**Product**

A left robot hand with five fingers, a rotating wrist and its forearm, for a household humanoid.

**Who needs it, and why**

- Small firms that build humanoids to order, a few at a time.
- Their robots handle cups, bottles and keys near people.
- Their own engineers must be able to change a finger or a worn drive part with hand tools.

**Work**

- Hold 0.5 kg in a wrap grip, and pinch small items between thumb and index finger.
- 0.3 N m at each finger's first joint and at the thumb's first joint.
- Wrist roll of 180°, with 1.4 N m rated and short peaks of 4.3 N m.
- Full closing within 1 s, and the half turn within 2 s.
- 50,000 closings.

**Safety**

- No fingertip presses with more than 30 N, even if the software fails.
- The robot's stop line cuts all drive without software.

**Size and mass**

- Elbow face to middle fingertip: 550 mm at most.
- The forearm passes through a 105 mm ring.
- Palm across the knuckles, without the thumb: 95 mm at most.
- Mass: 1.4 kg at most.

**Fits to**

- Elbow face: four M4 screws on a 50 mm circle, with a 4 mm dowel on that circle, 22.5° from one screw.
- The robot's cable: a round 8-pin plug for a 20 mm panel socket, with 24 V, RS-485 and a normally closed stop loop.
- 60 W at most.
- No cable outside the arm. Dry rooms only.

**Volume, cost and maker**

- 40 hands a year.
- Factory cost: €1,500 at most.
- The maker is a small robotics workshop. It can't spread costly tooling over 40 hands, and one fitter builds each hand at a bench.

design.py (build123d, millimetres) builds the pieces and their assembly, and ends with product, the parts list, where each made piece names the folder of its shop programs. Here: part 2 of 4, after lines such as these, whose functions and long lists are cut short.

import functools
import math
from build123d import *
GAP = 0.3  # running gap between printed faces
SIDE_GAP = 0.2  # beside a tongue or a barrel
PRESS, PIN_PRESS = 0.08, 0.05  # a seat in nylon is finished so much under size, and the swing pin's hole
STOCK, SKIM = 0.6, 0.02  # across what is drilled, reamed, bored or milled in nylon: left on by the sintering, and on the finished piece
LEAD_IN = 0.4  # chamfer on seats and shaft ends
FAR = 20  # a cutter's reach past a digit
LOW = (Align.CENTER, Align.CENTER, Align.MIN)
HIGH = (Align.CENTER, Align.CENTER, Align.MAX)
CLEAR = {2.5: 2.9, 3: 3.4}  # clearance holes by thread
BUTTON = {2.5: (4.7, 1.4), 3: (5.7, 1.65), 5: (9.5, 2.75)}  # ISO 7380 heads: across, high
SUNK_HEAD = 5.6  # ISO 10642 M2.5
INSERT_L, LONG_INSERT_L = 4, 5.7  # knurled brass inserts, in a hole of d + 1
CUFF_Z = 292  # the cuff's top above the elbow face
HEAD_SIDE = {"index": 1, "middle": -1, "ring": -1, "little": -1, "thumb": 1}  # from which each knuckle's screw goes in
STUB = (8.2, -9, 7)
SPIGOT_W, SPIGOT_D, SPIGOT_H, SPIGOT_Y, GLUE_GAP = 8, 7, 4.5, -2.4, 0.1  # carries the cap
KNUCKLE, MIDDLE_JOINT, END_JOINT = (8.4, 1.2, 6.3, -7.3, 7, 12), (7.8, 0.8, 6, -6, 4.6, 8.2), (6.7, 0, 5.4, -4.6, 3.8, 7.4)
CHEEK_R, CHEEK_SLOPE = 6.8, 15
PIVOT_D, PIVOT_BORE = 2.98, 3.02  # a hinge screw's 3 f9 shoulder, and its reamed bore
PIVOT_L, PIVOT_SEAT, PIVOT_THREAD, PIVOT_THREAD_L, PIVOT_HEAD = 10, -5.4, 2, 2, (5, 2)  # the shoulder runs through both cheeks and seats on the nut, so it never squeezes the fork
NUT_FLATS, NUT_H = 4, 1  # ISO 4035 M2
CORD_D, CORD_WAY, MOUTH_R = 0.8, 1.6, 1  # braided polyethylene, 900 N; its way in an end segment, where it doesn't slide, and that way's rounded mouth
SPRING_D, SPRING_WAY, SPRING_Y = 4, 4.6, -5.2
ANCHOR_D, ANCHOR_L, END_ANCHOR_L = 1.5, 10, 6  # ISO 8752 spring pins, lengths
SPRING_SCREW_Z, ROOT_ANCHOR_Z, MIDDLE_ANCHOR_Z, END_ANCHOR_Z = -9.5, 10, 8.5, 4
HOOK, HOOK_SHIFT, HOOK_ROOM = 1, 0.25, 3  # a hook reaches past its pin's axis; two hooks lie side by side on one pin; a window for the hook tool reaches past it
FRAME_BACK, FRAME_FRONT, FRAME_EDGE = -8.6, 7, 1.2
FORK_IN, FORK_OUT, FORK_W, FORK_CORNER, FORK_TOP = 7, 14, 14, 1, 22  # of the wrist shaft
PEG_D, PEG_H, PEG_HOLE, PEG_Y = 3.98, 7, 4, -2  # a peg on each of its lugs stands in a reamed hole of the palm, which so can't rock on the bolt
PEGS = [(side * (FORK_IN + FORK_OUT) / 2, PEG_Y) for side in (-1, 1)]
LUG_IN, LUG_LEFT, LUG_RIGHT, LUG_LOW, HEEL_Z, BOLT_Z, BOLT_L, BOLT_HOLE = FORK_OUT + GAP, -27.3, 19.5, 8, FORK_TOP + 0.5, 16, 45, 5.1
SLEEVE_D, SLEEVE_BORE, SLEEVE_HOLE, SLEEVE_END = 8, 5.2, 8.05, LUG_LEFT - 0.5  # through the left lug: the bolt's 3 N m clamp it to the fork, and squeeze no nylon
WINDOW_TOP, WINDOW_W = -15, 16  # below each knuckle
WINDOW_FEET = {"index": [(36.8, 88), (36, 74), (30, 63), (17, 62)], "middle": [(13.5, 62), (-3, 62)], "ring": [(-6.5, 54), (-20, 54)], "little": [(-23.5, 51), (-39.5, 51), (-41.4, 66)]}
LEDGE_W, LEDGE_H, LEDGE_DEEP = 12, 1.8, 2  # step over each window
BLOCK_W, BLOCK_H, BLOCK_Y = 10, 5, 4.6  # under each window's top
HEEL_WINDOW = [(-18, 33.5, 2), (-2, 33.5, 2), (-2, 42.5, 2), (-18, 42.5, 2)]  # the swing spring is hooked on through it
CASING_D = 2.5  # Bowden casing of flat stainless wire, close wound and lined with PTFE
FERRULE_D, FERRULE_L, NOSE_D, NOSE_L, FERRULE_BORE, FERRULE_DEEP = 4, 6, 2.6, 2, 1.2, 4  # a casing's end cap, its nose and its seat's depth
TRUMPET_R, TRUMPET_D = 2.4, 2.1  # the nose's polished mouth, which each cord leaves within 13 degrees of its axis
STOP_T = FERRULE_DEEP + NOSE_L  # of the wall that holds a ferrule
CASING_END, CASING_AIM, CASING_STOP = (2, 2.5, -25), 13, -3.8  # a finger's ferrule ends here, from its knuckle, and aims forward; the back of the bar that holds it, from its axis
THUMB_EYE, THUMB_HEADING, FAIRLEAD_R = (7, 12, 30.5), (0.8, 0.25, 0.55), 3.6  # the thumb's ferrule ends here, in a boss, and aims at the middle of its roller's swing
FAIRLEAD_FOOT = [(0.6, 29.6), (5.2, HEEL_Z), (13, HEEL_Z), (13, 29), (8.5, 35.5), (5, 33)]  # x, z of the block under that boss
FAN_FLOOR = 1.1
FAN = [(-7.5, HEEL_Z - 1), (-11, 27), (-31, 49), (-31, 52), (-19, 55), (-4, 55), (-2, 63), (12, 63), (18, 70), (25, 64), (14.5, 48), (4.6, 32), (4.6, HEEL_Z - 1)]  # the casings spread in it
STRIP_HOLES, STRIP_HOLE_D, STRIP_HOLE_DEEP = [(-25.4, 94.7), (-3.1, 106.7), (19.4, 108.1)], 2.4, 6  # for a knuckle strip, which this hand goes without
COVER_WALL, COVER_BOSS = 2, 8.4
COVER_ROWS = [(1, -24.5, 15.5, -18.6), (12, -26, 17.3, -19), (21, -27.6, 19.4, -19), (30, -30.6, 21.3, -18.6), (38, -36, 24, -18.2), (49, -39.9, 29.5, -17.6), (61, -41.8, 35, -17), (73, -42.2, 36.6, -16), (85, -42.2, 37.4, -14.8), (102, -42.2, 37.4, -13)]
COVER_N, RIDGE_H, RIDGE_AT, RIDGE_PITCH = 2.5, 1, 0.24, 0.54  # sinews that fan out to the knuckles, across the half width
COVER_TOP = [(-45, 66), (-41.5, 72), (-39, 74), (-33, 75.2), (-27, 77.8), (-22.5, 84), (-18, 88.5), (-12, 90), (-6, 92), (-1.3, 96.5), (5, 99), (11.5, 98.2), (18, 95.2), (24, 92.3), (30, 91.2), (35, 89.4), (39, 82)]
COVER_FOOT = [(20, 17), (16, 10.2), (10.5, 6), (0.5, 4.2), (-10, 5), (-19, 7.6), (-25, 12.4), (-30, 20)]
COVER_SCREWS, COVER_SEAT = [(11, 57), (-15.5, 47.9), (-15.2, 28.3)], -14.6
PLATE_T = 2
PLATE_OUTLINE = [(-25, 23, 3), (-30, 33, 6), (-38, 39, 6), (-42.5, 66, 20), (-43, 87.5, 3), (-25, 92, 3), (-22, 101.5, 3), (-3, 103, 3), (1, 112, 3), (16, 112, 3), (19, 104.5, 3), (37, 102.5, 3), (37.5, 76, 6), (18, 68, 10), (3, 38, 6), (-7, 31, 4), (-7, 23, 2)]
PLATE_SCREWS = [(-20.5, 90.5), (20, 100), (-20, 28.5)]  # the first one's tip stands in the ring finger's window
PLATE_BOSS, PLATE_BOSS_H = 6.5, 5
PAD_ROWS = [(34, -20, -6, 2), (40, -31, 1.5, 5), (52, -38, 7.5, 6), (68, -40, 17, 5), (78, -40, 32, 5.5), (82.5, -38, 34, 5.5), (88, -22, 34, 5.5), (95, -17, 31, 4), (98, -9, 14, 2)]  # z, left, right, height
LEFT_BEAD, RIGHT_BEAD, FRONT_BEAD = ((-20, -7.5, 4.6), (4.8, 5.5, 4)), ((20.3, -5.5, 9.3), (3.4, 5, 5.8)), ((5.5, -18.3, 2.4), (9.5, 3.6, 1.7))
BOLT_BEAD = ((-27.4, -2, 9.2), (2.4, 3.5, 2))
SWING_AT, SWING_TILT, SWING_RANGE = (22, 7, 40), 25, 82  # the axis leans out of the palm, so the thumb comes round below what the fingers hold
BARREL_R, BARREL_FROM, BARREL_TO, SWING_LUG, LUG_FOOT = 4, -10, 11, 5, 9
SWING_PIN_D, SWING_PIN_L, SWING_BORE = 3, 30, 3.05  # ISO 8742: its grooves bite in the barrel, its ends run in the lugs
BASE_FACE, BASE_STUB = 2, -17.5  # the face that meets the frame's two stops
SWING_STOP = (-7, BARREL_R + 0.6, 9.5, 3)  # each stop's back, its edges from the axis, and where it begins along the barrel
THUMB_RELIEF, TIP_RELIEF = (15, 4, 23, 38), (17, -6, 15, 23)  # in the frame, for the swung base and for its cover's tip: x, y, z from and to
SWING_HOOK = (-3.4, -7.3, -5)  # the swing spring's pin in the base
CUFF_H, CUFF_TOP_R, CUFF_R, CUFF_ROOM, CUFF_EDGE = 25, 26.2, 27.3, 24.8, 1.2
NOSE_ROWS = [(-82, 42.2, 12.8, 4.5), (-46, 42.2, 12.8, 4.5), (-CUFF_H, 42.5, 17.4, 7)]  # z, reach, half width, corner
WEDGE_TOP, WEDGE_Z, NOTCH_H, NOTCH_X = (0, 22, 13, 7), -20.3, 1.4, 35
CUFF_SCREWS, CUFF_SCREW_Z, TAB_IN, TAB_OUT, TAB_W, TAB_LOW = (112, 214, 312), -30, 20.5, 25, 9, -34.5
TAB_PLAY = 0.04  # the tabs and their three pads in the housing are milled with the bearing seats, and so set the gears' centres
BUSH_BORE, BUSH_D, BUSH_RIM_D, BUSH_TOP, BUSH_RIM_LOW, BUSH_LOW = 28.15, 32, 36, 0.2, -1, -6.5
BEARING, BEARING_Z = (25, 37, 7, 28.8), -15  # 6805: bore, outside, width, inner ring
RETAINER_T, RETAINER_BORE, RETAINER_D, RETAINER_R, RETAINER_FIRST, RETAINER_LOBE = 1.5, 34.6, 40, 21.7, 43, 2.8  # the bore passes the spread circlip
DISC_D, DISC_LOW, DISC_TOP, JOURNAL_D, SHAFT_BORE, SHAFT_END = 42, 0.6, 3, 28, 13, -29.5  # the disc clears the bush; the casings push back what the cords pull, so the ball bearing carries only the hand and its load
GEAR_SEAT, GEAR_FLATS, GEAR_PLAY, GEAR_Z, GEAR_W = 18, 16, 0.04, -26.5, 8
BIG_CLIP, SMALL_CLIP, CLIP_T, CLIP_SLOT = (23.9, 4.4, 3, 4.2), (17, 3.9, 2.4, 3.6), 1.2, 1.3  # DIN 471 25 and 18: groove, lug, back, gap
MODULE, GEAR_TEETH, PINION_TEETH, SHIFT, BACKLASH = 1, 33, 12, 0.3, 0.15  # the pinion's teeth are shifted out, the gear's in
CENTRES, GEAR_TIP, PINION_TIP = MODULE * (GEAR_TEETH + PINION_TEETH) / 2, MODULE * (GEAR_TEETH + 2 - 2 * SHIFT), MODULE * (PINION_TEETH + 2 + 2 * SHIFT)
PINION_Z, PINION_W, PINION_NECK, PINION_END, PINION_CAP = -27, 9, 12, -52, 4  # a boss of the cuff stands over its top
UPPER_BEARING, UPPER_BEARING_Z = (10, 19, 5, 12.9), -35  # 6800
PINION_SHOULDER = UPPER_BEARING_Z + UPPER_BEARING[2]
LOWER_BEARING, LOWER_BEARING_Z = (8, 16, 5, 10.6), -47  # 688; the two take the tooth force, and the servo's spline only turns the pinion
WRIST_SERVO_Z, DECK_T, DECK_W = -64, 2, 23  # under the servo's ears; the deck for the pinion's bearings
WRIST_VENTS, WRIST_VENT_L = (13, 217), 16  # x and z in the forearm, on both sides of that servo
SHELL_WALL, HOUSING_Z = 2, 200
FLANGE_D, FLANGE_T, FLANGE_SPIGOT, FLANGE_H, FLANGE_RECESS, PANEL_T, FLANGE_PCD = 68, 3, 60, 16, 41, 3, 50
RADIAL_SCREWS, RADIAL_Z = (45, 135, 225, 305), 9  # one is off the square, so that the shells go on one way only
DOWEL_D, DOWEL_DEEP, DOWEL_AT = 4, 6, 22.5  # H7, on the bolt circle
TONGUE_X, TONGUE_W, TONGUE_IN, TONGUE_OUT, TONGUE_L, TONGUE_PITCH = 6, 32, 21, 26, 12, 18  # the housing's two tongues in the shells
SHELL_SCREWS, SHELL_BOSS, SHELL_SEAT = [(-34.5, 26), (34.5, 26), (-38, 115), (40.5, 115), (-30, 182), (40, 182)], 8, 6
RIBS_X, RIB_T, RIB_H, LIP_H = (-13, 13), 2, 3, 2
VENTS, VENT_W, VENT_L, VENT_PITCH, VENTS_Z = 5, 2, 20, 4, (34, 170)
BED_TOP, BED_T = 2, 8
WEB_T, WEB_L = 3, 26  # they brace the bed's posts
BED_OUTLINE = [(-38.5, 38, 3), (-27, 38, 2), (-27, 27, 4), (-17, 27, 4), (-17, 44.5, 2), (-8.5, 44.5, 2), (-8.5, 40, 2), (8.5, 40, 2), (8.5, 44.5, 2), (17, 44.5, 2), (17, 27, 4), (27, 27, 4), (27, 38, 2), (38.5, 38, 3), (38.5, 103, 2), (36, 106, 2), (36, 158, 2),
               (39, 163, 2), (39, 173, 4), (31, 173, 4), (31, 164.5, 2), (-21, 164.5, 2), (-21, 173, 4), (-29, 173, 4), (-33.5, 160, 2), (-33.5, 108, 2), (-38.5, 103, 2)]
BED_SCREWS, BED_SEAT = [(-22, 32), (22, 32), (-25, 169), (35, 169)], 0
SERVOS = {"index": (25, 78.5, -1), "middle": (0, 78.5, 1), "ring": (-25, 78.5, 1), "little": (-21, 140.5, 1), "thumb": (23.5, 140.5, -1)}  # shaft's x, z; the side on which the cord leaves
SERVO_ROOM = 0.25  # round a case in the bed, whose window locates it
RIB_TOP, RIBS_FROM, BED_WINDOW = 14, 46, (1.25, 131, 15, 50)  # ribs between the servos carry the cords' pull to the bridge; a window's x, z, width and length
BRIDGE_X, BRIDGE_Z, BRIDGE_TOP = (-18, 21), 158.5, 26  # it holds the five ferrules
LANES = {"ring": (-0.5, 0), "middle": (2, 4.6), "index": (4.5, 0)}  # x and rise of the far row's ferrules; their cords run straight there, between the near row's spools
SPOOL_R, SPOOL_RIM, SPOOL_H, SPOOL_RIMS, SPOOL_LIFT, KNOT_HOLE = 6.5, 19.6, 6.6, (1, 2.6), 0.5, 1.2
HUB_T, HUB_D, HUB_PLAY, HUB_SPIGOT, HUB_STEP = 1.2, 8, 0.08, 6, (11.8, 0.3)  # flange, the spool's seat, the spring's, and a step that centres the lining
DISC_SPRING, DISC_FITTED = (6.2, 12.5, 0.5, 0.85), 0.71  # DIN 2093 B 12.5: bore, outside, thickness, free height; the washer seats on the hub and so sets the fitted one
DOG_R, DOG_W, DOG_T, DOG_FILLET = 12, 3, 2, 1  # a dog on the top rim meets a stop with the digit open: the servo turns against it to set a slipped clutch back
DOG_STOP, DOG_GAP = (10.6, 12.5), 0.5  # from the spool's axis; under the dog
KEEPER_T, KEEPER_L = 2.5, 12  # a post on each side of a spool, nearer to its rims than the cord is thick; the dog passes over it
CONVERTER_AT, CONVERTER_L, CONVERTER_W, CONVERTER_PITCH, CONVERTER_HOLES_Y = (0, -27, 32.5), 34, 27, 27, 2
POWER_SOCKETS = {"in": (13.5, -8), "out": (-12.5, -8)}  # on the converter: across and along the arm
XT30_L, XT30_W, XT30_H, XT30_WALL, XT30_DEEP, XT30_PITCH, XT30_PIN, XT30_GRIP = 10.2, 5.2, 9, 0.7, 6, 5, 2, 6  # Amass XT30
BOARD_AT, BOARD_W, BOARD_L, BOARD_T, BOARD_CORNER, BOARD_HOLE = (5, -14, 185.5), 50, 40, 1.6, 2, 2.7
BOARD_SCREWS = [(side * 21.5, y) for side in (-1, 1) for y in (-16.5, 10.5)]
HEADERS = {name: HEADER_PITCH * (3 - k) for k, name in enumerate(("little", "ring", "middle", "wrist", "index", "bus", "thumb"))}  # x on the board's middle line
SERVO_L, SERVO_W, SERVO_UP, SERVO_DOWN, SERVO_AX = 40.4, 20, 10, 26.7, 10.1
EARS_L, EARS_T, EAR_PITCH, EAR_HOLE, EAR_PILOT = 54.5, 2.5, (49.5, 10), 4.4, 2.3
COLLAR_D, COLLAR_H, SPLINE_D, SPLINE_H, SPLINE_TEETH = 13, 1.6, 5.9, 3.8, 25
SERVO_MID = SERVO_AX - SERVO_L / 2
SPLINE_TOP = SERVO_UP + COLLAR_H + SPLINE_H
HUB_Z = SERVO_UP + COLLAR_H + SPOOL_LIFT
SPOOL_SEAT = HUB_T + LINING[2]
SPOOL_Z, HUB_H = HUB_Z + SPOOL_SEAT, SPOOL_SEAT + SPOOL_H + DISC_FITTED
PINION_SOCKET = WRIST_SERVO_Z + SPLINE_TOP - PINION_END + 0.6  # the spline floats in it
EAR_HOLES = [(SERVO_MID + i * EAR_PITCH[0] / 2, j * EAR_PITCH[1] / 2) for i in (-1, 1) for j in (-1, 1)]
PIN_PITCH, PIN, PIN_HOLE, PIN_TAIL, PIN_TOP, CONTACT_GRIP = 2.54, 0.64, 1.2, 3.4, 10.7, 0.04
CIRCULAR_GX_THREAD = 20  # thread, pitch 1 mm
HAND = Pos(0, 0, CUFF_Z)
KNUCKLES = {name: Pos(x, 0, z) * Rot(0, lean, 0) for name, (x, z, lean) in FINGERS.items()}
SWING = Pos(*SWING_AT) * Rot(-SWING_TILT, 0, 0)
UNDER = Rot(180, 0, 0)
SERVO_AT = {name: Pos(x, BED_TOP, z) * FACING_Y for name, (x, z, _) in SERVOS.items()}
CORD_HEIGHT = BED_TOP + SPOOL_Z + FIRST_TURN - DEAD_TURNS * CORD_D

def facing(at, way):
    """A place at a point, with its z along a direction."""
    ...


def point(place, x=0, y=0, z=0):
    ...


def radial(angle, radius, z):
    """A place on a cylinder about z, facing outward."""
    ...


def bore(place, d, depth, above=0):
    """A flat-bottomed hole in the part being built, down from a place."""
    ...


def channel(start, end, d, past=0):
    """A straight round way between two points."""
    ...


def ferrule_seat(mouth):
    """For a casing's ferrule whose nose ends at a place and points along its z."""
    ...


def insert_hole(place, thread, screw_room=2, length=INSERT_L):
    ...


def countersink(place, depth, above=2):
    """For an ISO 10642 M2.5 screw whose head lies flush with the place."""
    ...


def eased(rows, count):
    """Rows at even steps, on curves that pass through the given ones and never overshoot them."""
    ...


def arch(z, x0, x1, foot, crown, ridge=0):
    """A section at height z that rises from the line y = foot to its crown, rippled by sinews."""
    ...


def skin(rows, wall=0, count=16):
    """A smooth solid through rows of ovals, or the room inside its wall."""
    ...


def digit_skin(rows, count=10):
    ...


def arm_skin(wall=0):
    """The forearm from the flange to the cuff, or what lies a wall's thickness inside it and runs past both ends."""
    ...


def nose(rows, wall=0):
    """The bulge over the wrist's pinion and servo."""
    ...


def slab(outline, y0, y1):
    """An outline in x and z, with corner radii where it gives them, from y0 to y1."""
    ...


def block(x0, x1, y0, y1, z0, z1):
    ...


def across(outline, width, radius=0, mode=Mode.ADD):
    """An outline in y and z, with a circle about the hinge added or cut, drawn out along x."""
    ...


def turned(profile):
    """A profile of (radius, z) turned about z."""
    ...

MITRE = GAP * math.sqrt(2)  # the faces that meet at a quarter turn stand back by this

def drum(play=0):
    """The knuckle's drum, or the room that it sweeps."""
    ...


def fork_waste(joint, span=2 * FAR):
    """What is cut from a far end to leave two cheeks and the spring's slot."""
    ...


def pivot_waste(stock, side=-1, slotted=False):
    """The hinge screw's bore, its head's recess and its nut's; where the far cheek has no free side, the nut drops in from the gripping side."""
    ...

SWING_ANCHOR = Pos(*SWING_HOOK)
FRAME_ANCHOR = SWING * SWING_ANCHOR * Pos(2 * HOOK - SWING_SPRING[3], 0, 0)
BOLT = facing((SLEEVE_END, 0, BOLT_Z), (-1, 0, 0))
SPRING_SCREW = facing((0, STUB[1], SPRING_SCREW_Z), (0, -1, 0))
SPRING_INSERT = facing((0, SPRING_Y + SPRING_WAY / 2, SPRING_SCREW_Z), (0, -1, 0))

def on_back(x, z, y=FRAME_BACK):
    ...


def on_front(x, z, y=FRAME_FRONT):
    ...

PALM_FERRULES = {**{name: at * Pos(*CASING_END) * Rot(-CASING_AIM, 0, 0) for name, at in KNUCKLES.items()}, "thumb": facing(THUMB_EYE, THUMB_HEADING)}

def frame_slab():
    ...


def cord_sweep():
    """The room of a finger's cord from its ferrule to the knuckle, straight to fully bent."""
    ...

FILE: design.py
def make_palm_frame(stock=SKIM):
    back, inner, outer, begin = SWING_STOP
    with BuildPart() as frame:
        add(frame_slab())
        for name, at in KNUCKLES.items():
            add(at * digit_skin([(WINDOW_TOP + 0.5, STUB[0], STUB[1], STUB[2] - SIDE_GAP), (CHEEK_R + 1, STUB[0], STUB[1], STUB[2] - SIDE_GAP)]))
        for name, at in KNUCKLES.items():  # knuckle forks, each with its window, spring and cord
            add(at * fork_waste(KNUCKLE, 2 * (STUB[0] + GAP)), mode=Mode.SUBTRACT)
            add(at * pivot_waste(stock, HEAD_SIDE[name], True), mode=Mode.SUBTRACT)
            add(at * drum(GAP), mode=Mode.SUBTRACT)
            corners = [point(at, side * WINDOW_W / 2, 0, WINDOW_TOP) for side in (-1, 1)]
            window = slab([(p.X, p.Z) for p in corners] + WINDOW_FEET[name], -FAR, FAR)
            add(window - PALM_FERRULES[name] * block(-FAR, FAR, CASING_STOP, FAR, -STOP_T, 0), mode=Mode.SUBTRACT)
            add(at * block(-BLOCK_W / 2, BLOCK_W / 2, BLOCK_Y, FRAME_FRONT, WINDOW_TOP - BLOCK_H, WINDOW_TOP + 0.2))
            add(at * block(-LEDGE_W / 2, LEDGE_W / 2, -FAR, STUB[1] + LEDGE_DEEP, WINDOW_TOP - 1, WINDOW_TOP + LEDGE_H), mode=Mode.SUBTRACT)
            channel(point(at, 0, SPRING_Y, -ROOT_ANCHOR_Z - HOOK), point(at, 0, SPRING_Y, KNUCKLE[1]), SPRING_WAY, 0.5)
            countersink(at * SPRING_SCREW, 2)
            bore(at * SPRING_INSERT, 3.5, INSERT_L + 0.5, -STUB[1])
            add(at * cord_sweep(), mode=Mode.SUBTRACT)
        add(slab(HEEL_WINDOW, -FAR, FAR), mode=Mode.SUBTRACT)
        add(slab(FAN, FAN_FLOOR, FAR), mode=Mode.SUBTRACT)
        add(slab(FAIRLEAD_FOOT, FRAME_FRONT - 1, THUMB_EYE[1] - 2))
        with Locations(PALM_FERRULES["thumb"]):
            Cylinder(FAIRLEAD_R, STOP_T, align=HIGH)
        for mouth in PALM_FERRULES.values():
            ferrule_seat(mouth)
        for x, y, low, high in (THUMB_RELIEF, TIP_RELIEF):
            add(block(x, 2 * FAR, y, FAR, low, high), mode=Mode.SUBTRACT)
        with Locations(SWING * Pos(0, 0, (BARREL_FROM + BARREL_TO) / 2)):  # the thumb's two lugs, its room and its two stops
            Cylinder(BARREL_R, BARREL_TO - BARREL_FROM + 2 * SWING_LUG)
        add(SWING * block(-LUG_FOOT, 0, -BARREL_R, BARREL_R, BARREL_FROM - SWING_LUG, BARREL_FROM))
        add(SWING * block(-inner - 1, BARREL_R, -LUG_FOOT - 2, 0, BARREL_TO, BARREL_TO + SWING_LUG))
        add(SWING * block(-inner, FAR, -outer, FAR, BARREL_FROM - SIDE_GAP, BARREL_TO + SIDE_GAP), mode=Mode.SUBTRACT)
        add(SWING * block(-inner, FAR, -FAR, 0, BARREL_FROM - SIDE_GAP, begin), mode=Mode.SUBTRACT)
        add(SWING * block(SWING_HOOK[0] - SPRING_WAY, 0, -FAR, -BARREL_R, BARREL_FROM - SIDE_GAP, SWING_HOOK[2] + ANCHOR_L / 2 + GAP), mode=Mode.SUBTRACT)
        add(SWING * block(back, BASE_FACE, -outer, -inner, begin, BARREL_TO + 1))
        add(SWING * Rot(0, 0, SWING_RANGE) * block(back, BASE_FACE, inner, outer, begin, BARREL_TO + 1))
        bore(SWING * Pos(0, 0, BARREL_TO + SWING_LUG), SWING_BORE - stock, BARREL_TO - BARREL_FROM + 2 * SWING_LUG + 4, 1)
        channel(point(FRAME_ANCHOR, -HOOK), point(SWING * SWING_ANCHOR, -BARREL_R), SPRING_WAY, 0.5)
        bore(on_back(FRAME_ANCHOR.position.X, FRAME_ANCHOR.position.Z), ANCHOR_D - stock, FAR)
        bore(BOLT, BOLT_HOLE - stock, LUG_RIGHT - SLEEVE_END)
        bore(BOLT, SLEEVE_HOLE - stock, -LUG_IN - SLEEVE_END)
        for x, y in PEGS:
            bore(Pos(x, y, HEEL_Z) * UNDER, PEG_HOLE - stock, PEG_H + 1)
            with Locations((x, y, HEEL_Z)):
                Cone(PEG_HOLE / 2 + LEAD_IN, PEG_HOLE / 2 - LEAD_IN, 2 * LEAD_IN, align=LOW, mode=Mode.SUBTRACT)
        for x, z in STRIP_HOLES:
            bore(on_back(x, z), STRIP_HOLE_D, STRIP_HOLE_DEEP, 1)
        for x, z in COVER_SCREWS:
            insert_hole(on_back(x, z), 3, 1)
        with Locations(on_front(*PLATE_SCREWS[0])):
            Cylinder(PLATE_BOSS / 2, PLATE_BOSS_H, align=HIGH)
        for x, z in PLATE_SCREWS:
            insert_hole(on_front(x, z), 2.5, 3)
    return frame.part


def make_ferrule():
    """Origin at its nose's mouth."""
    way, mouth, nose, body, casing, end = FERRULE_BORE / 2, TRUMPET_D / 2, NOSE_D / 2, FERRULE_D / 2, (CASING_D + GLUE_GAP) / 2, -NOSE_L - FERRULE_L
    throat = -math.sqrt(TRUMPET_R**2 - (TRUMPET_R + way - mouth) ** 2)
    with BuildPart() as ferrule:
        with BuildSketch(Plane.XZ):
            with BuildLine():
                Polyline((mouth, 0), (nose, 0), (nose, -NOSE_L), (body, -NOSE_L), (body, end), (casing, end), (casing, -NOSE_L - 1), (way, -NOSE_L - 1), (way, throat))
                TangentArc((way, throat), (mouth, 0), tangent=(0, 1))
            make_face()
        revolve(axis=Axis.Z)
    return ferrule.part


def make_back_cover():
    rows = [(*row, RIDGE_H * (0.25 + 0.75 * row[0] / COVER_ROWS[-1][0])) for row in eased(COVER_ROWS, 20)]
    with BuildPart() as room:
        add(Solid.make_loft([arch(z, x0 + COVER_WALL, x1 - COVER_WALL, FRAME_BACK + 0.5, crown + COVER_WALL, ridge) for z, x0, x1, crown, ridge in rows]))
        with Locations([on_back(x, z) for x, z in COVER_SCREWS]):
            Cylinder(COVER_BOSS / 2, 2 * FAR, mode=Mode.SUBTRACT)
    with BuildPart() as cover:
        add(Solid.make_loft([arch(z, x0, x1, FRAME_BACK, crown, ridge) for z, x0, x1, crown, ridge in rows]))
        add(room.part, mode=Mode.SUBTRACT)
        with BuildSketch(Plane.XZ):
            with BuildLine():
                Spline(*COVER_TOP)
                Polyline(COVER_TOP[-1], (COVER_TOP[-1][0], COVER_FOOT[0][1]), COVER_FOOT[0])
                Spline(*COVER_FOOT)
                Polyline(COVER_FOOT[-1], (COVER_TOP[0][0], COVER_FOOT[-1][1]), COVER_TOP[0])
            make_face()
        extrude(amount=2 * FAR, mode=Mode.INTERSECT)
        for x, z in COVER_SCREWS:
            bore(on_back(x, z, COVER_SEAT), BUTTON[3][0] + 0.3, 0, FAR)
            bore(on_back(x, z, COVER_SEAT), CLEAR[3], FAR)
    return cover.part


def make_palm_plate():
    with BuildPart() as plate:
        add(slab(PLATE_OUTLINE, FRAME_FRONT, FRAME_FRONT + PLATE_T))
        chamfer(plate.edges().group_by(Axis.Y)[-1], 1)
        for at in KNUCKLES.values():  # room for a bent finger and its cord
            add(at * across([(0, -MITRE), (FAR, -FAR - MITRE), (FAR, 0)], 2 * (STUB[0] + GAP)), mode=Mode.SUBTRACT)
            add(at * cord_sweep(), mode=Mode.SUBTRACT)
        for x, z in PLATE_SCREWS:
            countersink(on_front(x, z, FRAME_FRONT + PLATE_T), PLATE_T)
    return plate.part


def make_palm_pad():
    foot = FRAME_FRONT + PLATE_T
    with BuildPart() as pad:
        add(Solid.make_loft([arch(z, x0, x1, foot, foot + high) for z, x0, x1, high in eased(PAD_ROWS, 20)]))
    return pad.part


def bead(middle, sizes):
    """A lump of hot-melt where it has run against the wrist's disc and the frame."""
    with BuildPart() as lump:
        add(Pos(*middle) * skin([(sizes[2] * math.sin(a), -sizes[0] * math.cos(a), sizes[0] * math.cos(a), -sizes[1] * math.cos(a), sizes[1] * math.cos(a)) for a in (-1.3, -0.9, -0.45, 0, 0.45, 0.9, 1.3)], count=9))
        add(frame_slab(), mode=Mode.SUBTRACT)
        with Locations((0, 0, DISC_TOP)):
            Cylinder(DISC_D / 2, FAR, align=HIGH, mode=Mode.SUBTRACT)
    return lump.solids().sort_by(SortBy.VOLUME)[-1]


def make_left_bead():
    return bead(*LEFT_BEAD)


def make_right_bead():
    return bead(*RIGHT_BEAD)


def make_front_bead():
    return bead(*FRONT_BEAD)


def make_bolt_bead():
    return bead(*BOLT_BEAD)


def sleeve_profile():
    outside, inside, length = SLEEVE_D / 2, SLEEVE_BORE / 2, -FORK_OUT - SLEEVE_END
    return [(inside, -length), (outside - GAP, -length), (outside, GAP - length), (outside, 0), (inside, 0)]


def make_bolt_sleeve():
    with BuildPart() as sleeve:
        add(turned(sleeve_profile()))
    return sleeve.part


# ---------------------------------------------------------------- wrist
CUFF_SCREW_AT = [radial(angle, CUFF_R + 0.1, CUFF_SCREW_Z) for angle in CUFF_SCREWS]
CUFF_INSERT_AT = [radial(angle, TAB_OUT - 0.1, CUFF_SCREW_Z) for angle in CUFF_SCREWS]
RETAINER_SCREWS = [Rot(0, 0, RETAINER_FIRST + 120 * k) * Pos(RETAINER_R, 0, 0) for k in range(3)]
TONGUE_SCREWS = [(TONGUE_X + k * TONGUE_PITCH / 2, HOUSING_Z - TONGUE_L / 2) for k in (-1, 1)]
TONGUE_SEAT = TONGUE_OUT + 4.5
FLANGE_SCREW_AT = [radial(angle, FLANGE_D / 2 + 1.2, RADIAL_Z) for angle in RADIAL_SCREWS]


def vents(places, length):
    """Rows of slots through both sides of the forearm."""
    with BuildSketch(Plane.XZ) as slots:
        with Locations(places):
            with GridLocations(VENT_PITCH, 0, VENTS, 1):
                SlotOverall(length, VENT_W, rotation=90)
    extrude(slots.sketch, amount=3 * FAR, both=True, mode=Mode.SUBTRACT)


def make_cuff(stock=SKIM):
    low, reach, half, corner = NOSE_ROWS[-1]
    with BuildPart() as cuff:
        with Locations((0, 0, -CUFF_H)):
            Cone(CUFF_R, CUFF_TOP_R, CUFF_H, align=LOW)
        fillet(cuff.edges().sort_by(Axis.Z)[-1], CUFF_EDGE)
        add(nose([NOSE_ROWS[-1], (WEDGE_Z, reach, half, corner), (WEDGE_TOP[0] - 0.5, *WEDGE_TOP[1:])]))
        add(block(NOTCH_X, 3 * FAR, -2 * FAR, 2 * FAR, WEDGE_Z - NOTCH_H, WEDGE_Z), mode=Mode.SUBTRACT)
        bore(Pos(0, 0, BEARING_Z), 2 * CUFF_ROOM, CUFF_H)
        bore(Pos(CENTRES, 0, BEARING_Z - 1.5), PINION_TIP + 2, CUFF_H)
        with Locations((CENTRES, 0, PINION_Z + PINION_W + GAP)):
            Cylinder(PINION_CAP / 2, BEARING_Z - PINION_Z - PINION_W, align=LOW)
        for angle in CUFF_SCREWS:  # three tabs centre it in the housing
            with BuildSketch(Plane.XY.offset(TAB_LOW)):
                Circle(TAB_OUT + stock / 2)
                Circle(TAB_IN, mode=Mode.SUBTRACT)
                Rectangle(CUFF_R, TAB_W, rotation=angle, align=(Align.MIN, Align.CENTER), mode=Mode.INTERSECT)
            extrude(amount=BEARING_Z - TAB_LOW)
        chamfer(cuff.edges().group_by(Axis.Z)[0], 0.5)
        bore(Pos(0, 0, BEARING_Z + BEARING[2]), BEARING[1] - PRESS - stock, BEARING[2])
        with Locations((0, 0, BEARING_Z)):
            Cone(BEARING[1] / 2 + LEAD_IN, BEARING[1] / 2 - LEAD_IN, 2 * LEAD_IN, align=LOW, mode=Mode.SUBTRACT)
        bore(Pos(), BUSH_D - PRESS - stock, CUFF_H)
        bore(Pos(), BUSH_RIM_D + 2 * GAP, -BUSH_RIM_LOW)
        with Locations((0, 0, BUSH_RIM_LOW)):
            Cone(BUSH_D / 2 - LEAD_IN, BUSH_D / 2 + LEAD_IN, 2 * LEAD_IN, align=HIGH, mode=Mode.SUBTRACT)
        for place in RETAINER_SCREWS:
            insert_hole(Pos(0, 0, BEARING_Z) * place * UNDER, 2.5, length=LONG_INSERT_L)
        for place in CUFF_INSERT_AT:
            bore(place, 3.5, TAB_OUT - TAB_IN + 1, 1)
    return cuff.part


def make_wrist_housing(stock=SKIM):
    """Built in the forearm's coordinates."""
    ears = CUFF_Z + WRIST_SERVO_Z + EARS_T
    deck, mouth = CUFF_Z + LOWER_BEARING_Z, CUFF_Z + UPPER_BEARING_Z + UPPER_BEARING[2]
    window = [CENTRES + SERVO_MID + side * (SERVO_L / 2 + GAP) for side in (-1, 1)]
    through = [(HOUSING_Z - CUFF_Z - 1, *NOSE_ROWS[0][1:]), *NOSE_ROWS[1:]]
    with BuildPart() as room:
        add(arm_skin(SHELL_WALL))
        add(block(-3 * FAR, 3 * FAR, -3 * FAR, 3 * FAR, HOUSING_Z - 1, CUFF_Z + TAB_LOW - 0.5), mode=Mode.INTERSECT)
        with BuildSketch(Plane.XY.offset(CUFF_Z + TAB_LOW - 1)):
            Circle(TAB_OUT + GAP)
            for angle in CUFF_SCREWS:
                Rectangle(CUFF_R, TAB_W, rotation=angle, align=(Align.MIN, Align.CENTER), mode=Mode.SUBTRACT)
            Circle(TAB_OUT + (TAB_PLAY - stock) / 2)
        extrude(amount=CUFF_H)
        add(HAND * nose(through, SHELL_WALL))
        for start, half in ((CENTRES - DECK_W / 2, DECK_W / 2), (CENTRES, FAR)):
            add(block(start, 3 * FAR, -half, half, deck - DECK_T, mouth), mode=Mode.SUBTRACT)
        add(block(window[1], 3 * FAR, -FAR, FAR, ears, deck), mode=Mode.SUBTRACT)  # two shelves for the servo's ears
        add(block(-3 * FAR, window[0], -SERVO_W / 2, SERVO_W / 2, ears, ears + 9), mode=Mode.SUBTRACT)
        for side in (-1, 1):
            add(block(TONGUE_X - TONGUE_W / 2, TONGUE_X + TONGUE_W / 2, *sorted((side * TONGUE_IN, side * 3 * FAR)), HOUSING_Z - 2, HOUSING_Z + 7), mode=Mode.SUBTRACT)
    with BuildPart() as housing:
        add(arm_skin())
        add(block(-3 * FAR, 3 * FAR, -3 * FAR, 3 * FAR, 0, HOUSING_Z), mode=Mode.SUBTRACT)
        add(HAND * nose(NOSE_ROWS))
        add(room.part, mode=Mode.SUBTRACT)
        for side in (-1, 1):
            add(block(TONGUE_X - TONGUE_W / 2, TONGUE_X + TONGUE_W / 2, *sorted((side * TONGUE_IN, side * TONGUE_OUT)), HOUSING_Z - TONGUE_L, HOUSING_Z))
            for x, z in TONGUE_SCREWS:
                bore(facing((x, side * TONGUE_OUT, z), (0, side, 0)), 3.5, TONGUE_OUT - TONGUE_IN)
        bore(Pos(CENTRES, 0, mouth), LOWER_BEARING[1] + 2 * GAP, mouth - deck - LOWER_BEARING[2] - LEAD_IN)
        for (_, outside, width, _), z in ((UPPER_BEARING, UPPER_BEARING_Z), (LOWER_BEARING, LOWER_BEARING_Z)):
            bore(Pos(CENTRES, 0, CUFF_Z + z), outside - PRESS - stock, 0, width + LEAD_IN)
        with Locations((CENTRES, 0, mouth)):
            Cone(UPPER_BEARING[1] / 2 - LEAD_IN, UPPER_BEARING[1] / 2 + LEAD_IN, 2 * LEAD_IN, align=HIGH, mode=Mode.SUBTRACT)
        with Locations((CENTRES, 0, deck + LOWER_BEARING[2] + LEAD_IN)):
            Cone(LOWER_BEARING[1] / 2 - GAP, LOWER_BEARING[1] / 2 + GAP, 2 * GAP, align=HIGH, mode=Mode.SUBTRACT)
        bore(Pos(CENTRES, 0, deck), LOWER_BEARING[1] - 2.5, DECK_T)
        for x, y in EAR_HOLES:
            bore(Pos(CENTRES + x, y, ears) * UNDER, EAR_PILOT, 8)
        for place in CUFF_SCREW_AT:
            countersink(HAND * place, 3)
        vents([WRIST_VENTS], WRIST_VENT_L)
    return housing.part


def shaft_profile():
    """Radius and z round the wrist shaft as it comes off the lathe."""
    r, clip_top = SHAFT_BORE / 2, BEARING_Z
    seat, gear, head = BEARING[0] / 2, GEAR_SEAT / 2, math.hypot(FORK_OUT, FORK_W / 2) + 0.5
    return [(r + 0.5, SHAFT_END), (gear - 0.4, SHAFT_END), (gear, SHAFT_END + 0.4),
            (gear, GEAR_Z - CLIP_SLOT), (SMALL_CLIP[0] / 2, GEAR_Z - CLIP_SLOT), (SMALL_CLIP[0] / 2, GEAR_Z), (gear, GEAR_Z), (gear, GEAR_Z + GEAR_W),
            (seat - 0.3, GEAR_Z + GEAR_W), (seat, GEAR_Z + GEAR_W + 0.3), (seat, clip_top - CLIP_SLOT), (BIG_CLIP[0] / 2, clip_top - CLIP_SLOT), (BIG_CLIP[0] / 2, clip_top), (seat, clip_top),
            (seat, BEARING_Z + BEARING[2]), (JOURNAL_D / 2 - 0.4, BEARING_Z + BEARING[2]), (JOURNAL_D / 2, BEARING_Z + BEARING[2] + 0.4), (JOURNAL_D / 2, DISC_LOW),
            (DISC_D / 2, DISC_LOW), (DISC_D / 2, DISC_TOP), (head, DISC_TOP), (head, FORK_TOP + PEG_H), (r, FORK_TOP + PEG_H), (r, SHAFT_END + 0.5)]

def make_wrist_shaft():
    with BuildPart() as shaft:
        add(turned(shaft_profile()))
        with BuildSketch(Plane.XY.offset(DISC_TOP)):  # all but the fork's two lugs is milled away
            Circle(DISC_D)
            with Locations([(side * (FORK_IN + FORK_OUT) / 2, 0) for side in (-1, 1)]):
                RectangleRounded(FORK_OUT - FORK_IN, FORK_W, FORK_CORNER, mode=Mode.SUBTRACT)
        extrude(amount=FORK_TOP + PEG_H, mode=Mode.SUBTRACT)
        with BuildSketch(Plane.XY.offset(FORK_TOP)):
            Circle(DISC_D)
            with Locations(PEGS):
                Circle(PEG_D / 2, mode=Mode.SUBTRACT)
        extrude(amount=PEG_H, mode=Mode.SUBTRACT)
        chamfer(shaft.edges().group_by(Axis.Z)[-1], LEAD_IN)
        with BuildSketch(Plane.XY.offset(SHAFT_END)):  # two flats drive the gear
            Rectangle(GEAR_SEAT + 2, GEAR_SEAT + 2)
            Rectangle(GEAR_SEAT + 2, GEAR_FLATS, mode=Mode.SUBTRACT)
        extrude(amount=GEAR_Z + GEAR_W - SHAFT_END, mode=Mode.SUBTRACT)
        channel((-FORK_OUT, 0, BOLT_Z), (0, 0, BOLT_Z), 5, 1)  # M5, in the lug that the sleeve is clamped to
        channel((FORK_OUT, 0, BOLT_Z), (0, 0, BOLT_Z), BOLT_HOLE, 1)  # the bolt's end only lies in this one
    return shaft.part


def bush_profile():
    return [(BUSH_BORE / 2, BUSH_LOW), (BUSH_D / 2 - LEAD_IN, BUSH_LOW), (BUSH_D / 2, BUSH_LOW + LEAD_IN), (BUSH_D / 2, BUSH_RIM_LOW), (BUSH_RIM_D / 2, BUSH_RIM_LOW),
            (BUSH_RIM_D / 2, BUSH_TOP), (BUSH_BORE / 2 + LEAD_IN, BUSH_TOP), (BUSH_BORE / 2, BUSH_TOP - LEAD_IN)]


def make_wrist_bush():
    with BuildPart() as bush:
        add(turned(bush_profile()))
    return bush.part


def retainer_outline():
    with BuildSketch() as flat:
        Circle(RETAINER_D / 2)
        with PolarLocations(RETAINER_R - RETAINER_LOBE, 3, RETAINER_FIRST):
            SlotCenterToCenter(2 * RETAINER_LOBE, 2 * RETAINER_LOBE)
        fillet(flat.vertices().filter_by(lambda v: abs(math.hypot(v.X, v.Y) - RETAINER_D / 2) < 0.01), 1)
        Circle(RETAINER_BORE / 2, mode=Mode.SUBTRACT)
        with Locations(RETAINER_SCREWS):
            Circle(CLEAR[2.5] / 2, mode=Mode.SUBTRACT)
    return flat.sketch


def make_bearing_retainer():
    with BuildPart() as retainer:
        extrude(retainer_outline(), amount=RETAINER_T)
    return retainer.part


def involute(teeth, shift):
    """The outline of a 20 degree spur gear, a tooth on +x."""
    pitch, press = MODULE * teeth / 2, math.radians(20)
    base, root, tip = pitch * math.cos(press), pitch + (shift - 1.25) * MODULE, pitch + (shift + 1) * MODULE
    radii = [max(base, root) + (tip - max(base, root)) * (k / 4) ** 1.5 for k in range(5)]
    halves = [(MODULE * (math.pi / 2 + 2 * shift * math.tan(press)) - BACKLASH) / (2 * pitch) + math.tan(press) - press - math.tan(math.acos(base / r)) + math.acos(base / r) for r in radii]
    polar = lambda r, a: (r * math.cos(a), r * math.sin(a))
    with BuildSketch() as wheel:
        with BuildLine():
            for k in range(teeth):
                at, step = 2 * math.pi * k / teeth, 2 * math.pi / teeth
                for side in (-1, 1):
                    Spline(*[polar(r, at + side * half) for r, half in zip(radii, halves)])
                ThreePointArc(polar(tip, at - halves[-1]), polar(tip, at), polar(tip, at + halves[-1]))
                ThreePointArc(polar(radii[0], at + halves[0]), polar(root, at + step / 2), polar(radii[0], at + step - halves[0]))
        make_face()
    return wheel.sketch


def spline_outline(play=0):
    """The servo's 25-tooth spline."""
    return [((SPLINE_D / 2 + play - 0.3 * (k % 2)) * math.cos(k * math.pi / SPLINE_TEETH), (SPLINE_D / 2 + play - 0.3 * (k % 2)) * math.sin(k * math.pi / SPLINE_TEETH)) for k in range(2 * SPLINE_TEETH)]


def make_wrist_gear():
    with BuildPart() as gear:
        extrude(involute(GEAR_TEETH, -SHIFT), amount=GEAR_W)
        with BuildSketch():
            Circle((GEAR_SEAT + GEAR_PLAY) / 2)
            Rectangle(2 * GEAR_SEAT, GEAR_FLATS + GEAR_PLAY, mode=Mode.INTERSECT)
        extrude(amount=GEAR_W, mode=Mode.SUBTRACT)
        chamfer(gear.faces().sort_by(Axis.Z)[-1].inner_wires()[0].edges(), LEAD_IN)
    return gear.part


def pinion_profile():
    """The blank; the teeth run out through its neck, which stands on the upper bearing's inner ring."""
    lower, upper, step = LOWER_BEARING[0] / 2, UPPER_BEARING[0] / 2, LOWER_BEARING_Z + LOWER_BEARING[2] + 1
    return [(0, PINION_END), (lower - GAP, PINION_END), (lower, PINION_END + GAP), (lower, step), (upper - LEAD_IN, step), (upper, step + LEAD_IN), (upper, PINION_SHOULDER),
            (PINION_NECK / 2, PINION_SHOULDER), (PINION_NECK / 2, PINION_Z), (PINION_TIP / 2, PINION_Z), (PINION_TIP / 2, PINION_Z + PINION_W), (0, PINION_Z + PINION_W)]


def spline_socket(z, depth):
    """For the servo's 25-tooth spline, up from z, with a lead-in."""
    with BuildSketch(Plane.XY.offset(z)) as teeth:
        Polygon(*spline_outline(0.02), align=None)
    extrude(teeth.sketch, amount=depth, mode=Mode.SUBTRACT)
    with Locations((0, 0, z)):
        Cone(SPLINE_D / 2 + GLUE_GAP, SPLINE_D / 2 + GLUE_GAP - 1, 1, align=LOW, mode=Mode.SUBTRACT)


def make_wrist_pinion():
    with BuildPart() as pinion:
        add(turned(pinion_profile()))
        with BuildSketch(Plane.XY.offset(PINION_SHOULDER)):
            Circle(PINION_TIP)
            add(involute(PINION_TEETH, SHIFT), mode=Mode.SUBTRACT)
        extrude(amount=PINION_Z + PINION_W - PINION_SHOULDER, mode=Mode.SUBTRACT)
        spline_socket(PINION_END, PINION_SOCKET)
    return pinion.part


# ---------------------------------------------------------------- forearm
BOARD_TURN = Plane((0, 0, 0), x_dir=(-1, 0, 0), z_dir=(0, 1, 0)).location  # a board's y runs up the arm
BOARD = Pos(*BOARD_AT) * BOARD_TURN
CONVERTER = Pos(*CONVERTER_AT) * BOARD_TURN
CONVERTER_SCREWS = [CONVERTER * Pos(side * CONVERTER_PITCH / 2, CONVERTER_HOLES_Y, 0) for side in (-1, 1)]
XT30_AT = {name: Pos(-x, y, BOARD_T) for name, (x, y) in POWER_SOCKETS.items()}


def bed_ferrule(name):
    """Where a digit's cord enters its casing, z toward the spool."""
    x, _, side = SERVOS[name]
    lane, rise = LANES.get(name, (x + side * SPOOL_R, 0))
    return Pos(lane, CORD_HEIGHT + rise, BRIDGE_Z) * UNDER


def half_shell(side, posts, webs=()):
    """One half of the forearm's skin, with ribs, vents, posts (x, y of the top, z, across), webs (x, z) and its seats on the flange and the wrist housing."""
    half = block(-3 * FAR, 3 * FAR, *sorted((0, side * 3 * FAR)), 0, HOUSING_Z)
    with BuildPart() as room:
        add(arm_skin(SHELL_WALL))
        for x in RIBS_X:
            add(block(x - RIB_T / 2, x + RIB_T / 2, *sorted((side * FAR, side * 3 * FAR)), FLANGE_H - 1, HOUSING_Z - TONGUE_L - 2) - arm_skin(SHELL_WALL + RIB_H), mode=Mode.SUBTRACT)
        add(block(-3 * FAR, 3 * FAR, -3 * FAR, 3 * FAR, 0, FLANGE_H), mode=Mode.SUBTRACT)
        add(block(TONGUE_X - TONGUE_W / 2, TONGUE_X + TONGUE_W / 2, *sorted((side * (TONGUE_OUT + SIDE_GAP), side * 3 * FAR)), HOUSING_Z - TONGUE_L - 3, HOUSING_Z + 1), mode=Mode.SUBTRACT)
        for x, y, z, d in posts:
            bore(facing((x, y, z), (0, -side, 0)), d, 3 * FAR, 0 if y else 3 * FAR)
        for x, z in webs:
            add(block(x - WEB_T / 2, x + WEB_T / 2, -3 * FAR, BED_TOP - BED_T - 0.5, z - WEB_L / 2, z + WEB_L / 2), mode=Mode.SUBTRACT)
    with BuildPart() as shell:
        add(arm_skin())
        add(half, mode=Mode.INTERSECT)
        add(room.part, mode=Mode.SUBTRACT)
        bore(Pos(0, 0, FLANGE_H + 0.5), FLANGE_SPIGOT + 2 * SIDE_GAP, FLANGE_H)
        vents([(0, z) for z in VENTS_Z], VENT_L)
        for place in FLANGE_SCREW_AT:
            if place.position.Y * side > 0:
                countersink(place, 7, 8)
        for x, z in TONGUE_SCREWS:
            countersink(facing((x, side * TONGUE_SEAT, z), (0, side, 0)), TONGUE_SEAT - TONGUE_OUT, 4)
    return shell.part


def lip(wall, high):
    """A strip inside the skin along both edges of the split."""
    with BuildPart() as strip:
        add(block(-3 * FAR, 3 * FAR, *high, SHELL_SCREWS[0][1], SHELL_SCREWS[-1][1]))
        add(arm_skin(wall), mode=Mode.INTERSECT)
        for x, z in SHELL_SCREWS:
            add(block(x - FAR, x + FAR, -FAR, FAR, z - SHELL_BOSS / 2 - 3 * wall, z + SHELL_BOSS / 2 + 3 * wall), mode=Mode.SUBTRACT)
    return strip.part


def make_forearm_shell():
    bed = [facing((x, BED_TOP - BED_T, z), (0, 1, 0)) for x, z in BED_SCREWS]
    board = [BOARD * Pos(x, y, 0) for x, y in BOARD_SCREWS] + CONVERTER_SCREWS
    posts = [(x, 0, z, SHELL_BOSS) for x, z in SHELL_SCREWS] + [(*p.position, 7.5) for p in bed] + [(*p.position, 6.5) for p in board]
    with BuildPart() as shell:
        add(half_shell(-1, posts, BED_SCREWS))
        add(lip(SHELL_WALL / 2 + GLUE_GAP, (-LIP_H - 1, LIP_H)) - arm_skin(SHELL_WALL + 0.5))
        for place in [on_front(x, z, 0) for x, z in SHELL_SCREWS] + bed:
            insert_hole(place, 3)
        for place in board:
            insert_hole(place, 2.5)
    return shell.part


def make_forearm_cover():
    with BuildPart() as cover:
        add(half_shell(1, [(x, 0, z, SHELL_BOSS) for x, z in SHELL_SCREWS]))
        add(lip(SHELL_WALL / 2 - GLUE_GAP, (-1, LIP_H + SIDE_GAP)), mode=Mode.SUBTRACT)
        for x, z in SHELL_SCREWS:
            bore(on_front(x, z, SHELL_SEAT), BUTTON[3][0] + 0.3, 0, 2 * FAR)
            bore(on_front(x, z, SHELL_SEAT), CLEAR[3], SHELL_SEAT)
    return cover.part


def make_servo_bed():
    room_w = SERVO_W + 2 * SERVO_ROOM
    with BuildPart() as bed:
        add(slab(BED_OUTLINE, BED_TOP - BED_T, RIB_TOP))
        add(block(-3 * FAR, 3 * FAR, BED_TOP, FAR, 0, RIBS_FROM), mode=Mode.SUBTRACT)
        add(block(-3 * FAR, 3 * FAR, BED_TOP, FAR, BRIDGE_Z + STOP_T, HOUSING_Z), mode=Mode.SUBTRACT)
        with BuildSketch(Plane.XY.offset(BRIDGE_Z)):  # the bridge takes the casings' thrust
            Polygon((BRIDGE_X[0] - 8, RIB_TOP), (BRIDGE_X[1] + 8, RIB_TOP), (BRIDGE_X[1], BRIDGE_TOP), (BRIDGE_X[0], BRIDGE_TOP), align=None)
        extrude(amount=STOP_T)
        for name, at in SERVO_AT.items():
            with BuildSketch(Plane(at)):
                with Locations([(0, side * (room_w + KEEPER_T) / 2) for side in (-1, 1)]):
                    Rectangle(KEEPER_L, KEEPER_T)
            extrude(amount=SPOOL_Z + SPOOL_H - DOG_T - DOG_GAP)
            add(at * block(DOG_W / 2, KEEPER_L / 2, *sorted(SERVOS[name][2] * y for y in DOG_STOP), 0, SPOOL_Z + SPOOL_H))
        add(slab(BED_OUTLINE, -FAR, 2 * FAR), mode=Mode.INTERSECT)
        for name, at in SERVO_AT.items():
            with BuildSketch(Plane(at)):
                with Locations((SERVO_MID, 0)):
                    Rectangle(EARS_L + 2 * SERVO_ROOM, room_w)
            extrude(amount=FAR, mode=Mode.SUBTRACT)
            with BuildSketch(Plane(at)):
                with Locations((SERVO_MID, 0)):
                    RectangleRounded(SERVO_L + 2 * SERVO_ROOM, room_w, 1)
                with Locations((SERVO_AX, 0)):
                    Rectangle(6, 4.6)  # passes the lead
                with Locations(EAR_HOLES):
                    Circle(EAR_PILOT / 2)
            extrude(amount=-BED_T, mode=Mode.SUBTRACT)
            ferrule_seat(bed_ferrule(name))
        x, z, wide, long = BED_WINDOW
        with BuildSketch(Plane.XZ):
            with Locations((x, z)):
                RectangleRounded(wide, long, 4)
        extrude(amount=FAR, both=True, mode=Mode.SUBTRACT)
        for x, z in BED_SCREWS:
            bore(on_front(x, z, BED_SEAT), BUTTON[3][0] + 0.3, 0, BED_T)
            bore(on_front(x, z, BED_SEAT), CLEAR[3], BED_T)
    return bed.part


def hub_profile():
    way, rim, step, seat, spigot, shoulder = CLEAR[3] / 2, SPOOL_RIM / 2, HUB_STEP[0] / 2, (HUB_D - HUB_PLAY) / 2, HUB_SPIGOT / 2, SPOOL_SEAT + SPOOL_H - 0.5
    return [(way, HUB_H), (spigot, HUB_H), (spigot, shoulder), (seat - GAP, shoulder), (seat, shoulder - GAP), (seat, HUB_T + HUB_STEP[1]), (step, HUB_T + HUB_STEP[1]), (step, HUB_T), (rim, HUB_T), (rim, 0), (way, 0)]


def make_spool_hub():
    with BuildPart() as hub:
        add(turned(hub_profile()))
        spline_socket(0, SPLINE_TOP - HUB_Z)
    return hub.part


def spool_profile():
    """Up to the dog."""
    way, rim, floor, (low, high) = HUB_D / 2, SPOOL_RIM / 2, SPOOL_R - CORD_D / 2, SPOOL_RIMS
    return [(way, 0), (rim, 0), (rim, low), (floor, low), (floor, SPOOL_H - high), (rim, SPOOL_H - high), (rim, SPOOL_H - DOG_T), (way, SPOOL_H - DOG_T)]


KNOT = Pos(0, -SPOOL_R - KNOT_HOLE / 2, SPOOL_H)


def make_spool():
    """The cord comes up through a hole in the top rim and is knotted over it. The servo has 38 degrees to spare, in which the controller takes up stretch."""
    with BuildPart() as spool:
        add(turned(spool_profile()))
        with BuildSketch(Plane.XY.offset(SPOOL_H - DOG_T)) as top:
            Rectangle(DOG_W, 2 * DOG_R, align=(Align.CENTER, Align.MAX))
            Circle(DOG_R, mode=Mode.INTERSECT)
            Circle(SPOOL_RIM / 2)
            fillet([top.vertices().sort_by_distance((side * DOG_W / 2, -SPOOL_RIM / 2, 0))[0] for side in (-1, 1)], DOG_FILLET)
            Circle(HUB_D / 2, mode=Mode.SUBTRACT)
        extrude(amount=DOG_T)
        bore(KNOT, KNOT_HOLE, SPOOL_RIMS[1] + 1)
    return spool.part


def flange_profile():
    recess = FLANGE_H - PANEL_T
    return [(FLANGE_RECESS / 2 + 0.5, 0), (FLANGE_D / 2 - 0.5, 0), (FLANGE_D / 2, 0.5), (FLANGE_D / 2, FLANGE_T), (FLANGE_SPIGOT / 2, FLANGE_T), (FLANGE_SPIGOT / 2, FLANGE_H - 0.5), (FLANGE_SPIGOT / 2 - 0.5, FLANGE_H),
            (CIRCULAR_GX_THREAD / 2 + 0.1, FLANGE_H), (CIRCULAR_GX_THREAD / 2 + 0.1, recess), (FLANGE_RECESS / 2, recess), (FLANGE_RECESS / 2, 0.5)]


def make_base_flange():
    """The face toward the elbow: four M4 and a dowel hole on a 50 circle, and a 20.2 hole for a GX20 socket."""
    with BuildPart() as flange:
        add(turned(flange_profile()))
        with PolarLocations(FLANGE_PCD / 2, 4):
            Cylinder(4 / 2, FLANGE_H, align=LOW, mode=Mode.SUBTRACT)
        with PolarLocations(FLANGE_PCD / 2, 1, DOWEL_AT):
            Cylinder(DOWEL_D / 2, DOWEL_DEEP, align=LOW, mode=Mode.SUBTRACT)
        for angle in RADIAL_SCREWS:
            bore(radial(angle, FLANGE_SPIGOT / 2, RADIAL_Z), 2.5, (FLANGE_SPIGOT - FLANGE_RECESS) / 2 + 1, 1)
    return flange.part


def pins(count):
    return [PIN_PITCH * (k - (count - 1) / 2) for k in range(count)]


def make_controller_board():
    with BuildPart() as board:
        with BuildSketch():
            RectangleRounded(BOARD_W, BOARD_L, BOARD_CORNER)
            with Locations(BOARD_SCREWS):
                Circle(BOARD_HOLE / 2, mode=Mode.SUBTRACT)
            with Locations([(x, y) for name, x in HEADERS.items() for y in pins(4 if name == "bus" else 3)]):
                Circle(PIN_HOLE / 2, mode=Mode.SUBTRACT)
        extrude(amount=BOARD_T)
    return board.part


# ---------------------------------------------------------------- bought parts
def hex_socket(z, across_flats, depth):
    with BuildSketch(Plane.XY.offset(z)) as key:
        RegularPolygon(across_flats / 2, 6, major_radius=False)
    extrude(key.sketch, amount=-depth, mode=Mode.SUBTRACT)


def button_screw(d, length):
    """ISO 7380."""
    across_head, high = BUTTON[d]
    with BuildPart() as screw:
        with BuildSketch(Plane.XZ):
            with BuildLine():
                Polyline((across_head / 2, 0.15 * high), (across_head / 2, 0), (d / 2, 0), (d / 2, 0.12 * d - length), (0.38 * d, -length), (0, -length), (0, high), (0.2 * across_head, high))
                ThreePointArc((0.2 * across_head, high), (0.39 * across_head, 0.7 * high), (across_head / 2, 0.15 * high))
            make_face()
        revolve(axis=Axis.Z)
        hex_socket(high, 0.6 * d, 0.7 * high)
    return screw.part


def make_hinge_screw():
    head, high, shoulder, thread, tip = PIVOT_HEAD[0] / 2, PIVOT_HEAD[1], PIVOT_D / 2, PIVOT_THREAD / 2, -PIVOT_L - PIVOT_THREAD_L
    with BuildPart() as screw:
        add(turned([(0, tip), (thread - 0.2, tip), (thread, tip + 0.2), (thread, -PIVOT_L), (shoulder, -PIVOT_L), (shoulder, 0), (head, 0), (head, high - 0.4), (head - 0.4, high), (0, high)]))
        hex_socket(high, 2, 1.3)
    return screw.part


def sunk_screw(length):
    """ISO 10642 M2.5."""
    with BuildPart() as screw:
        add(turned([(0, -length), (1, -length), (1.25, 0.25 - length), (1.25, 1.25 - SUNK_HEAD / 2), (SUNK_HEAD / 2, 0), (0, 0)]))
        hex_socket(0, 1.5, 1.1)
    return screw.part


def make_hinge_nut():
    """ISO 4035."""
    with BuildPart() as nut:
        with BuildSketch():
            RegularPolygon(NUT_FLATS / 2, 6, major_radius=False)
            Circle(PIVOT_THREAD / 2, mode=Mode.SUBTRACT)
        extrude(amount=NUT_H)
    return nut.part


def make_disc_spring():
    """As fitted."""
    inside, outside, thick, _ = DISC_SPRING
    with BuildPart() as disc:
        add(turned([(inside / 2, DISC_FITTED - thick), (outside / 2, 0), (outside / 2, thick), (inside / 2, DISC_FITTED)]))
    return disc.part


def make_servo_screw():
    with BuildPart() as screw:
        add(turned([(0, -9.5), (0.3, -9.5), (1.45, -7.2), (1.45, 0), (2.75, 0), (2.75, 1.3), (1.8, 2.4), (0, 2.4)]))
        with Locations((0, 0, 2.4), Location((0, 0, 2.4), (0, 0, 90))):
            Box(2.8, 0.7, 1.3, align=HIGH, mode=Mode.SUBTRACT)
    return screw.part


def ring(inside, outside, low, high):
    with BuildPart() as body:
        with BuildSketch(Plane.XY.offset(low)):
            Circle(outside / 2)
            Circle(inside / 2, mode=Mode.SUBTRACT)
        extrude(amount=high - low)
    return body.part


def bearing_rings(inside, outside, width, inner_ring):
    bore_r, rim, edge = inside / 2, outside / 2, 0.3
    return (turned([(bore_r + edge, 0), (inner_ring / 2, 0), (inner_ring / 2, width), (bore_r + edge, width), (bore_r, width - edge), (bore_r, edge)]),
            turned([(inner_ring / 2 + 0.1, 0), (rim - edge, 0), (rim, edge), (rim, width - edge), (rim - edge, width), (inner_ring / 2 + 0.1, width)]))


def spring_pin(length):
    """ISO 8752, origin in its middle."""
    with BuildPart() as pin:
        add(ring(ANCHOR_D - 0.6, ANCHOR_D, -length / 2, length / 2))
        Box(0.2, ANCHOR_D, length, align=(Align.CENTER, Align.MIN, Align.CENTER), mode=Mode.SUBTRACT)
    return pin.part


def solid_pin(d, length):
    with BuildPart() as pin:
        Cylinder(d / 2, length, align=LOW)
        chamfer(pin.edges().filter_by(GeomType.CIRCLE), d / 10)
    return pin.part


def circlip(groove, lug, back, gap):
    """DIN 471."""
    inner, beside = groove / 2, gap / 2 + 2
    with BuildPart() as clip:
        with BuildSketch() as flat:
            with Locations((0, 0.2 * back)):
                Circle(inner + 0.8 * back)
            with Locations((-beside, -0.6 * inner), (beside, -0.6 * inner)):
                Rectangle(4, inner + lug, align=(Align.CENTER, Align.MAX))
            Circle(inner + lug, mode=Mode.INTERSECT)
            Circle(inner, mode=Mode.SUBTRACT)
            Rectangle(gap, inner + 2 * lug, align=(Align.CENTER, Align.MAX), mode=Mode.SUBTRACT)
            with Locations([(side * beside, -math.sqrt((inner + lug - 2) ** 2 - beside**2)) for side in (-1, 1)]):
                Circle(1, mode=Mode.SUBTRACT)
        extrude(amount=CLIP_T)
    return clip.part


def make_servo_case():
    with BuildPart() as case:
        with BuildSketch(Plane.XY.offset(-SERVO_DOWN)):
            with Locations((SERVO_MID, 0)):
                RectangleRounded(SERVO_L, SERVO_W, 1)
        extrude(amount=SERVO_UP + SERVO_DOWN)
        with BuildSketch():
            with Locations((SERVO_MID, 0)):
                RectangleRounded(EARS_L, SERVO_W, 1.6)
            with Locations(EAR_HOLES):
                Circle(EAR_HOLE / 2, mode=Mode.SUBTRACT)
        extrude(amount=EARS_T)
        with BuildSketch(Plane.XY.offset(SERVO_UP)):
            Circle(COLLAR_D / 2)
            with Locations((-8, 0)):
                Circle(5)
        extrude(amount=COLLAR_H)
        bore(Pos(0, 0, SERVO_UP + COLLAR_H), SPLINE_D + 0.4, 2)
        with Locations((SERVO_AX, 0, 4 - SERVO_DOWN)):
            Box(3, 4.5, 1.9, mode=Mode.SUBTRACT)  # the lead comes out here
    return case.part


def make_servo_output():
    with BuildPart() as output:
        with Locations((0, 0, SERVO_UP + COLLAR_H)):
            Cylinder(SPLINE_D / 2, 2, align=HIGH)
        with BuildSketch(Plane.XY.offset(SERVO_UP + COLLAR_H)):
            Polygon(*spline_outline(), align=None)
        extrude(amount=SPLINE_H)
        bore(Pos(0, 0, SPLINE_TOP), 3, SPLINE_H + 1)
    return output.part


def xt30_outline(inset=0):
    """One end is round, which keys it."""
    with BuildSketch() as shape:
        SlotOverall(XT30_L - 2 * inset, XT30_W - 2 * inset, rotation=90)
        Rectangle(XT30_W - 2 * inset, XT30_L / 2 - inset, align=(Align.CENTER, Align.MIN))
    return shape.sketch


XT30_PINS = [(0, side * XT30_PITCH / 2) for side in (-1, 1)]


def make_converter():
    """Board, finned sink, choke, two capacitors and two XT30 sockets."""
    with BuildPart() as module:
        with BuildSketch():
            RectangleRounded(CONVERTER_L, CONVERTER_W, 1.5)
            with Locations([(side * CONVERTER_PITCH / 2, CONVERTER_HOLES_Y) for side in (-1, 1)]):
                Circle(BOARD_HOLE / 2, mode=Mode.SUBTRACT)
        extrude(amount=BOARD_T)
        add(block(-8, 8, -1, 12.5, BOARD_T, 10))
        for x in (-5, -1.7, 1.7, 5):
            add(block(x - 1, x + 1, -1, 12.5, 4, 10), mode=Mode.SUBTRACT)
        add(block(-5.5, 5.5, -12.5, -2, BOARD_T, 8))
        with Locations((-12.8, 9.5, BOARD_T), (12.8, 9.5, BOARD_T)):
            Cylinder(3.15, 8, align=LOW)
        for at in XT30_AT.values():
            extrude(at * xt30_outline(), amount=XT30_H)
            extrude(at * Pos(0, 0, XT30_H) * xt30_outline(XT30_WALL), amount=-XT30_DEEP, mode=Mode.SUBTRACT)
            with Locations([at * Pos(x, y) for x, y in XT30_PINS]):
                Cylinder(XT30_PIN / 2, XT30_H - 1, align=LOW)
    return module.part


def make_power_plug():
    """Origin as for its socket."""
    with BuildPart() as body:
        extrude(Pos(0, 0, XT30_H) * xt30_outline(), amount=XT30_GRIP)
        extrude(Pos(0, 0, XT30_H) * xt30_outline(XT30_WALL + GLUE_GAP), amount=SIDE_GAP - XT30_DEEP)
        with Locations(XT30_PINS):
            Cylinder((XT30_PIN - CONTACT_GRIP) / 2, XT30_H, align=LOW, mode=Mode.SUBTRACT)
    return body.part
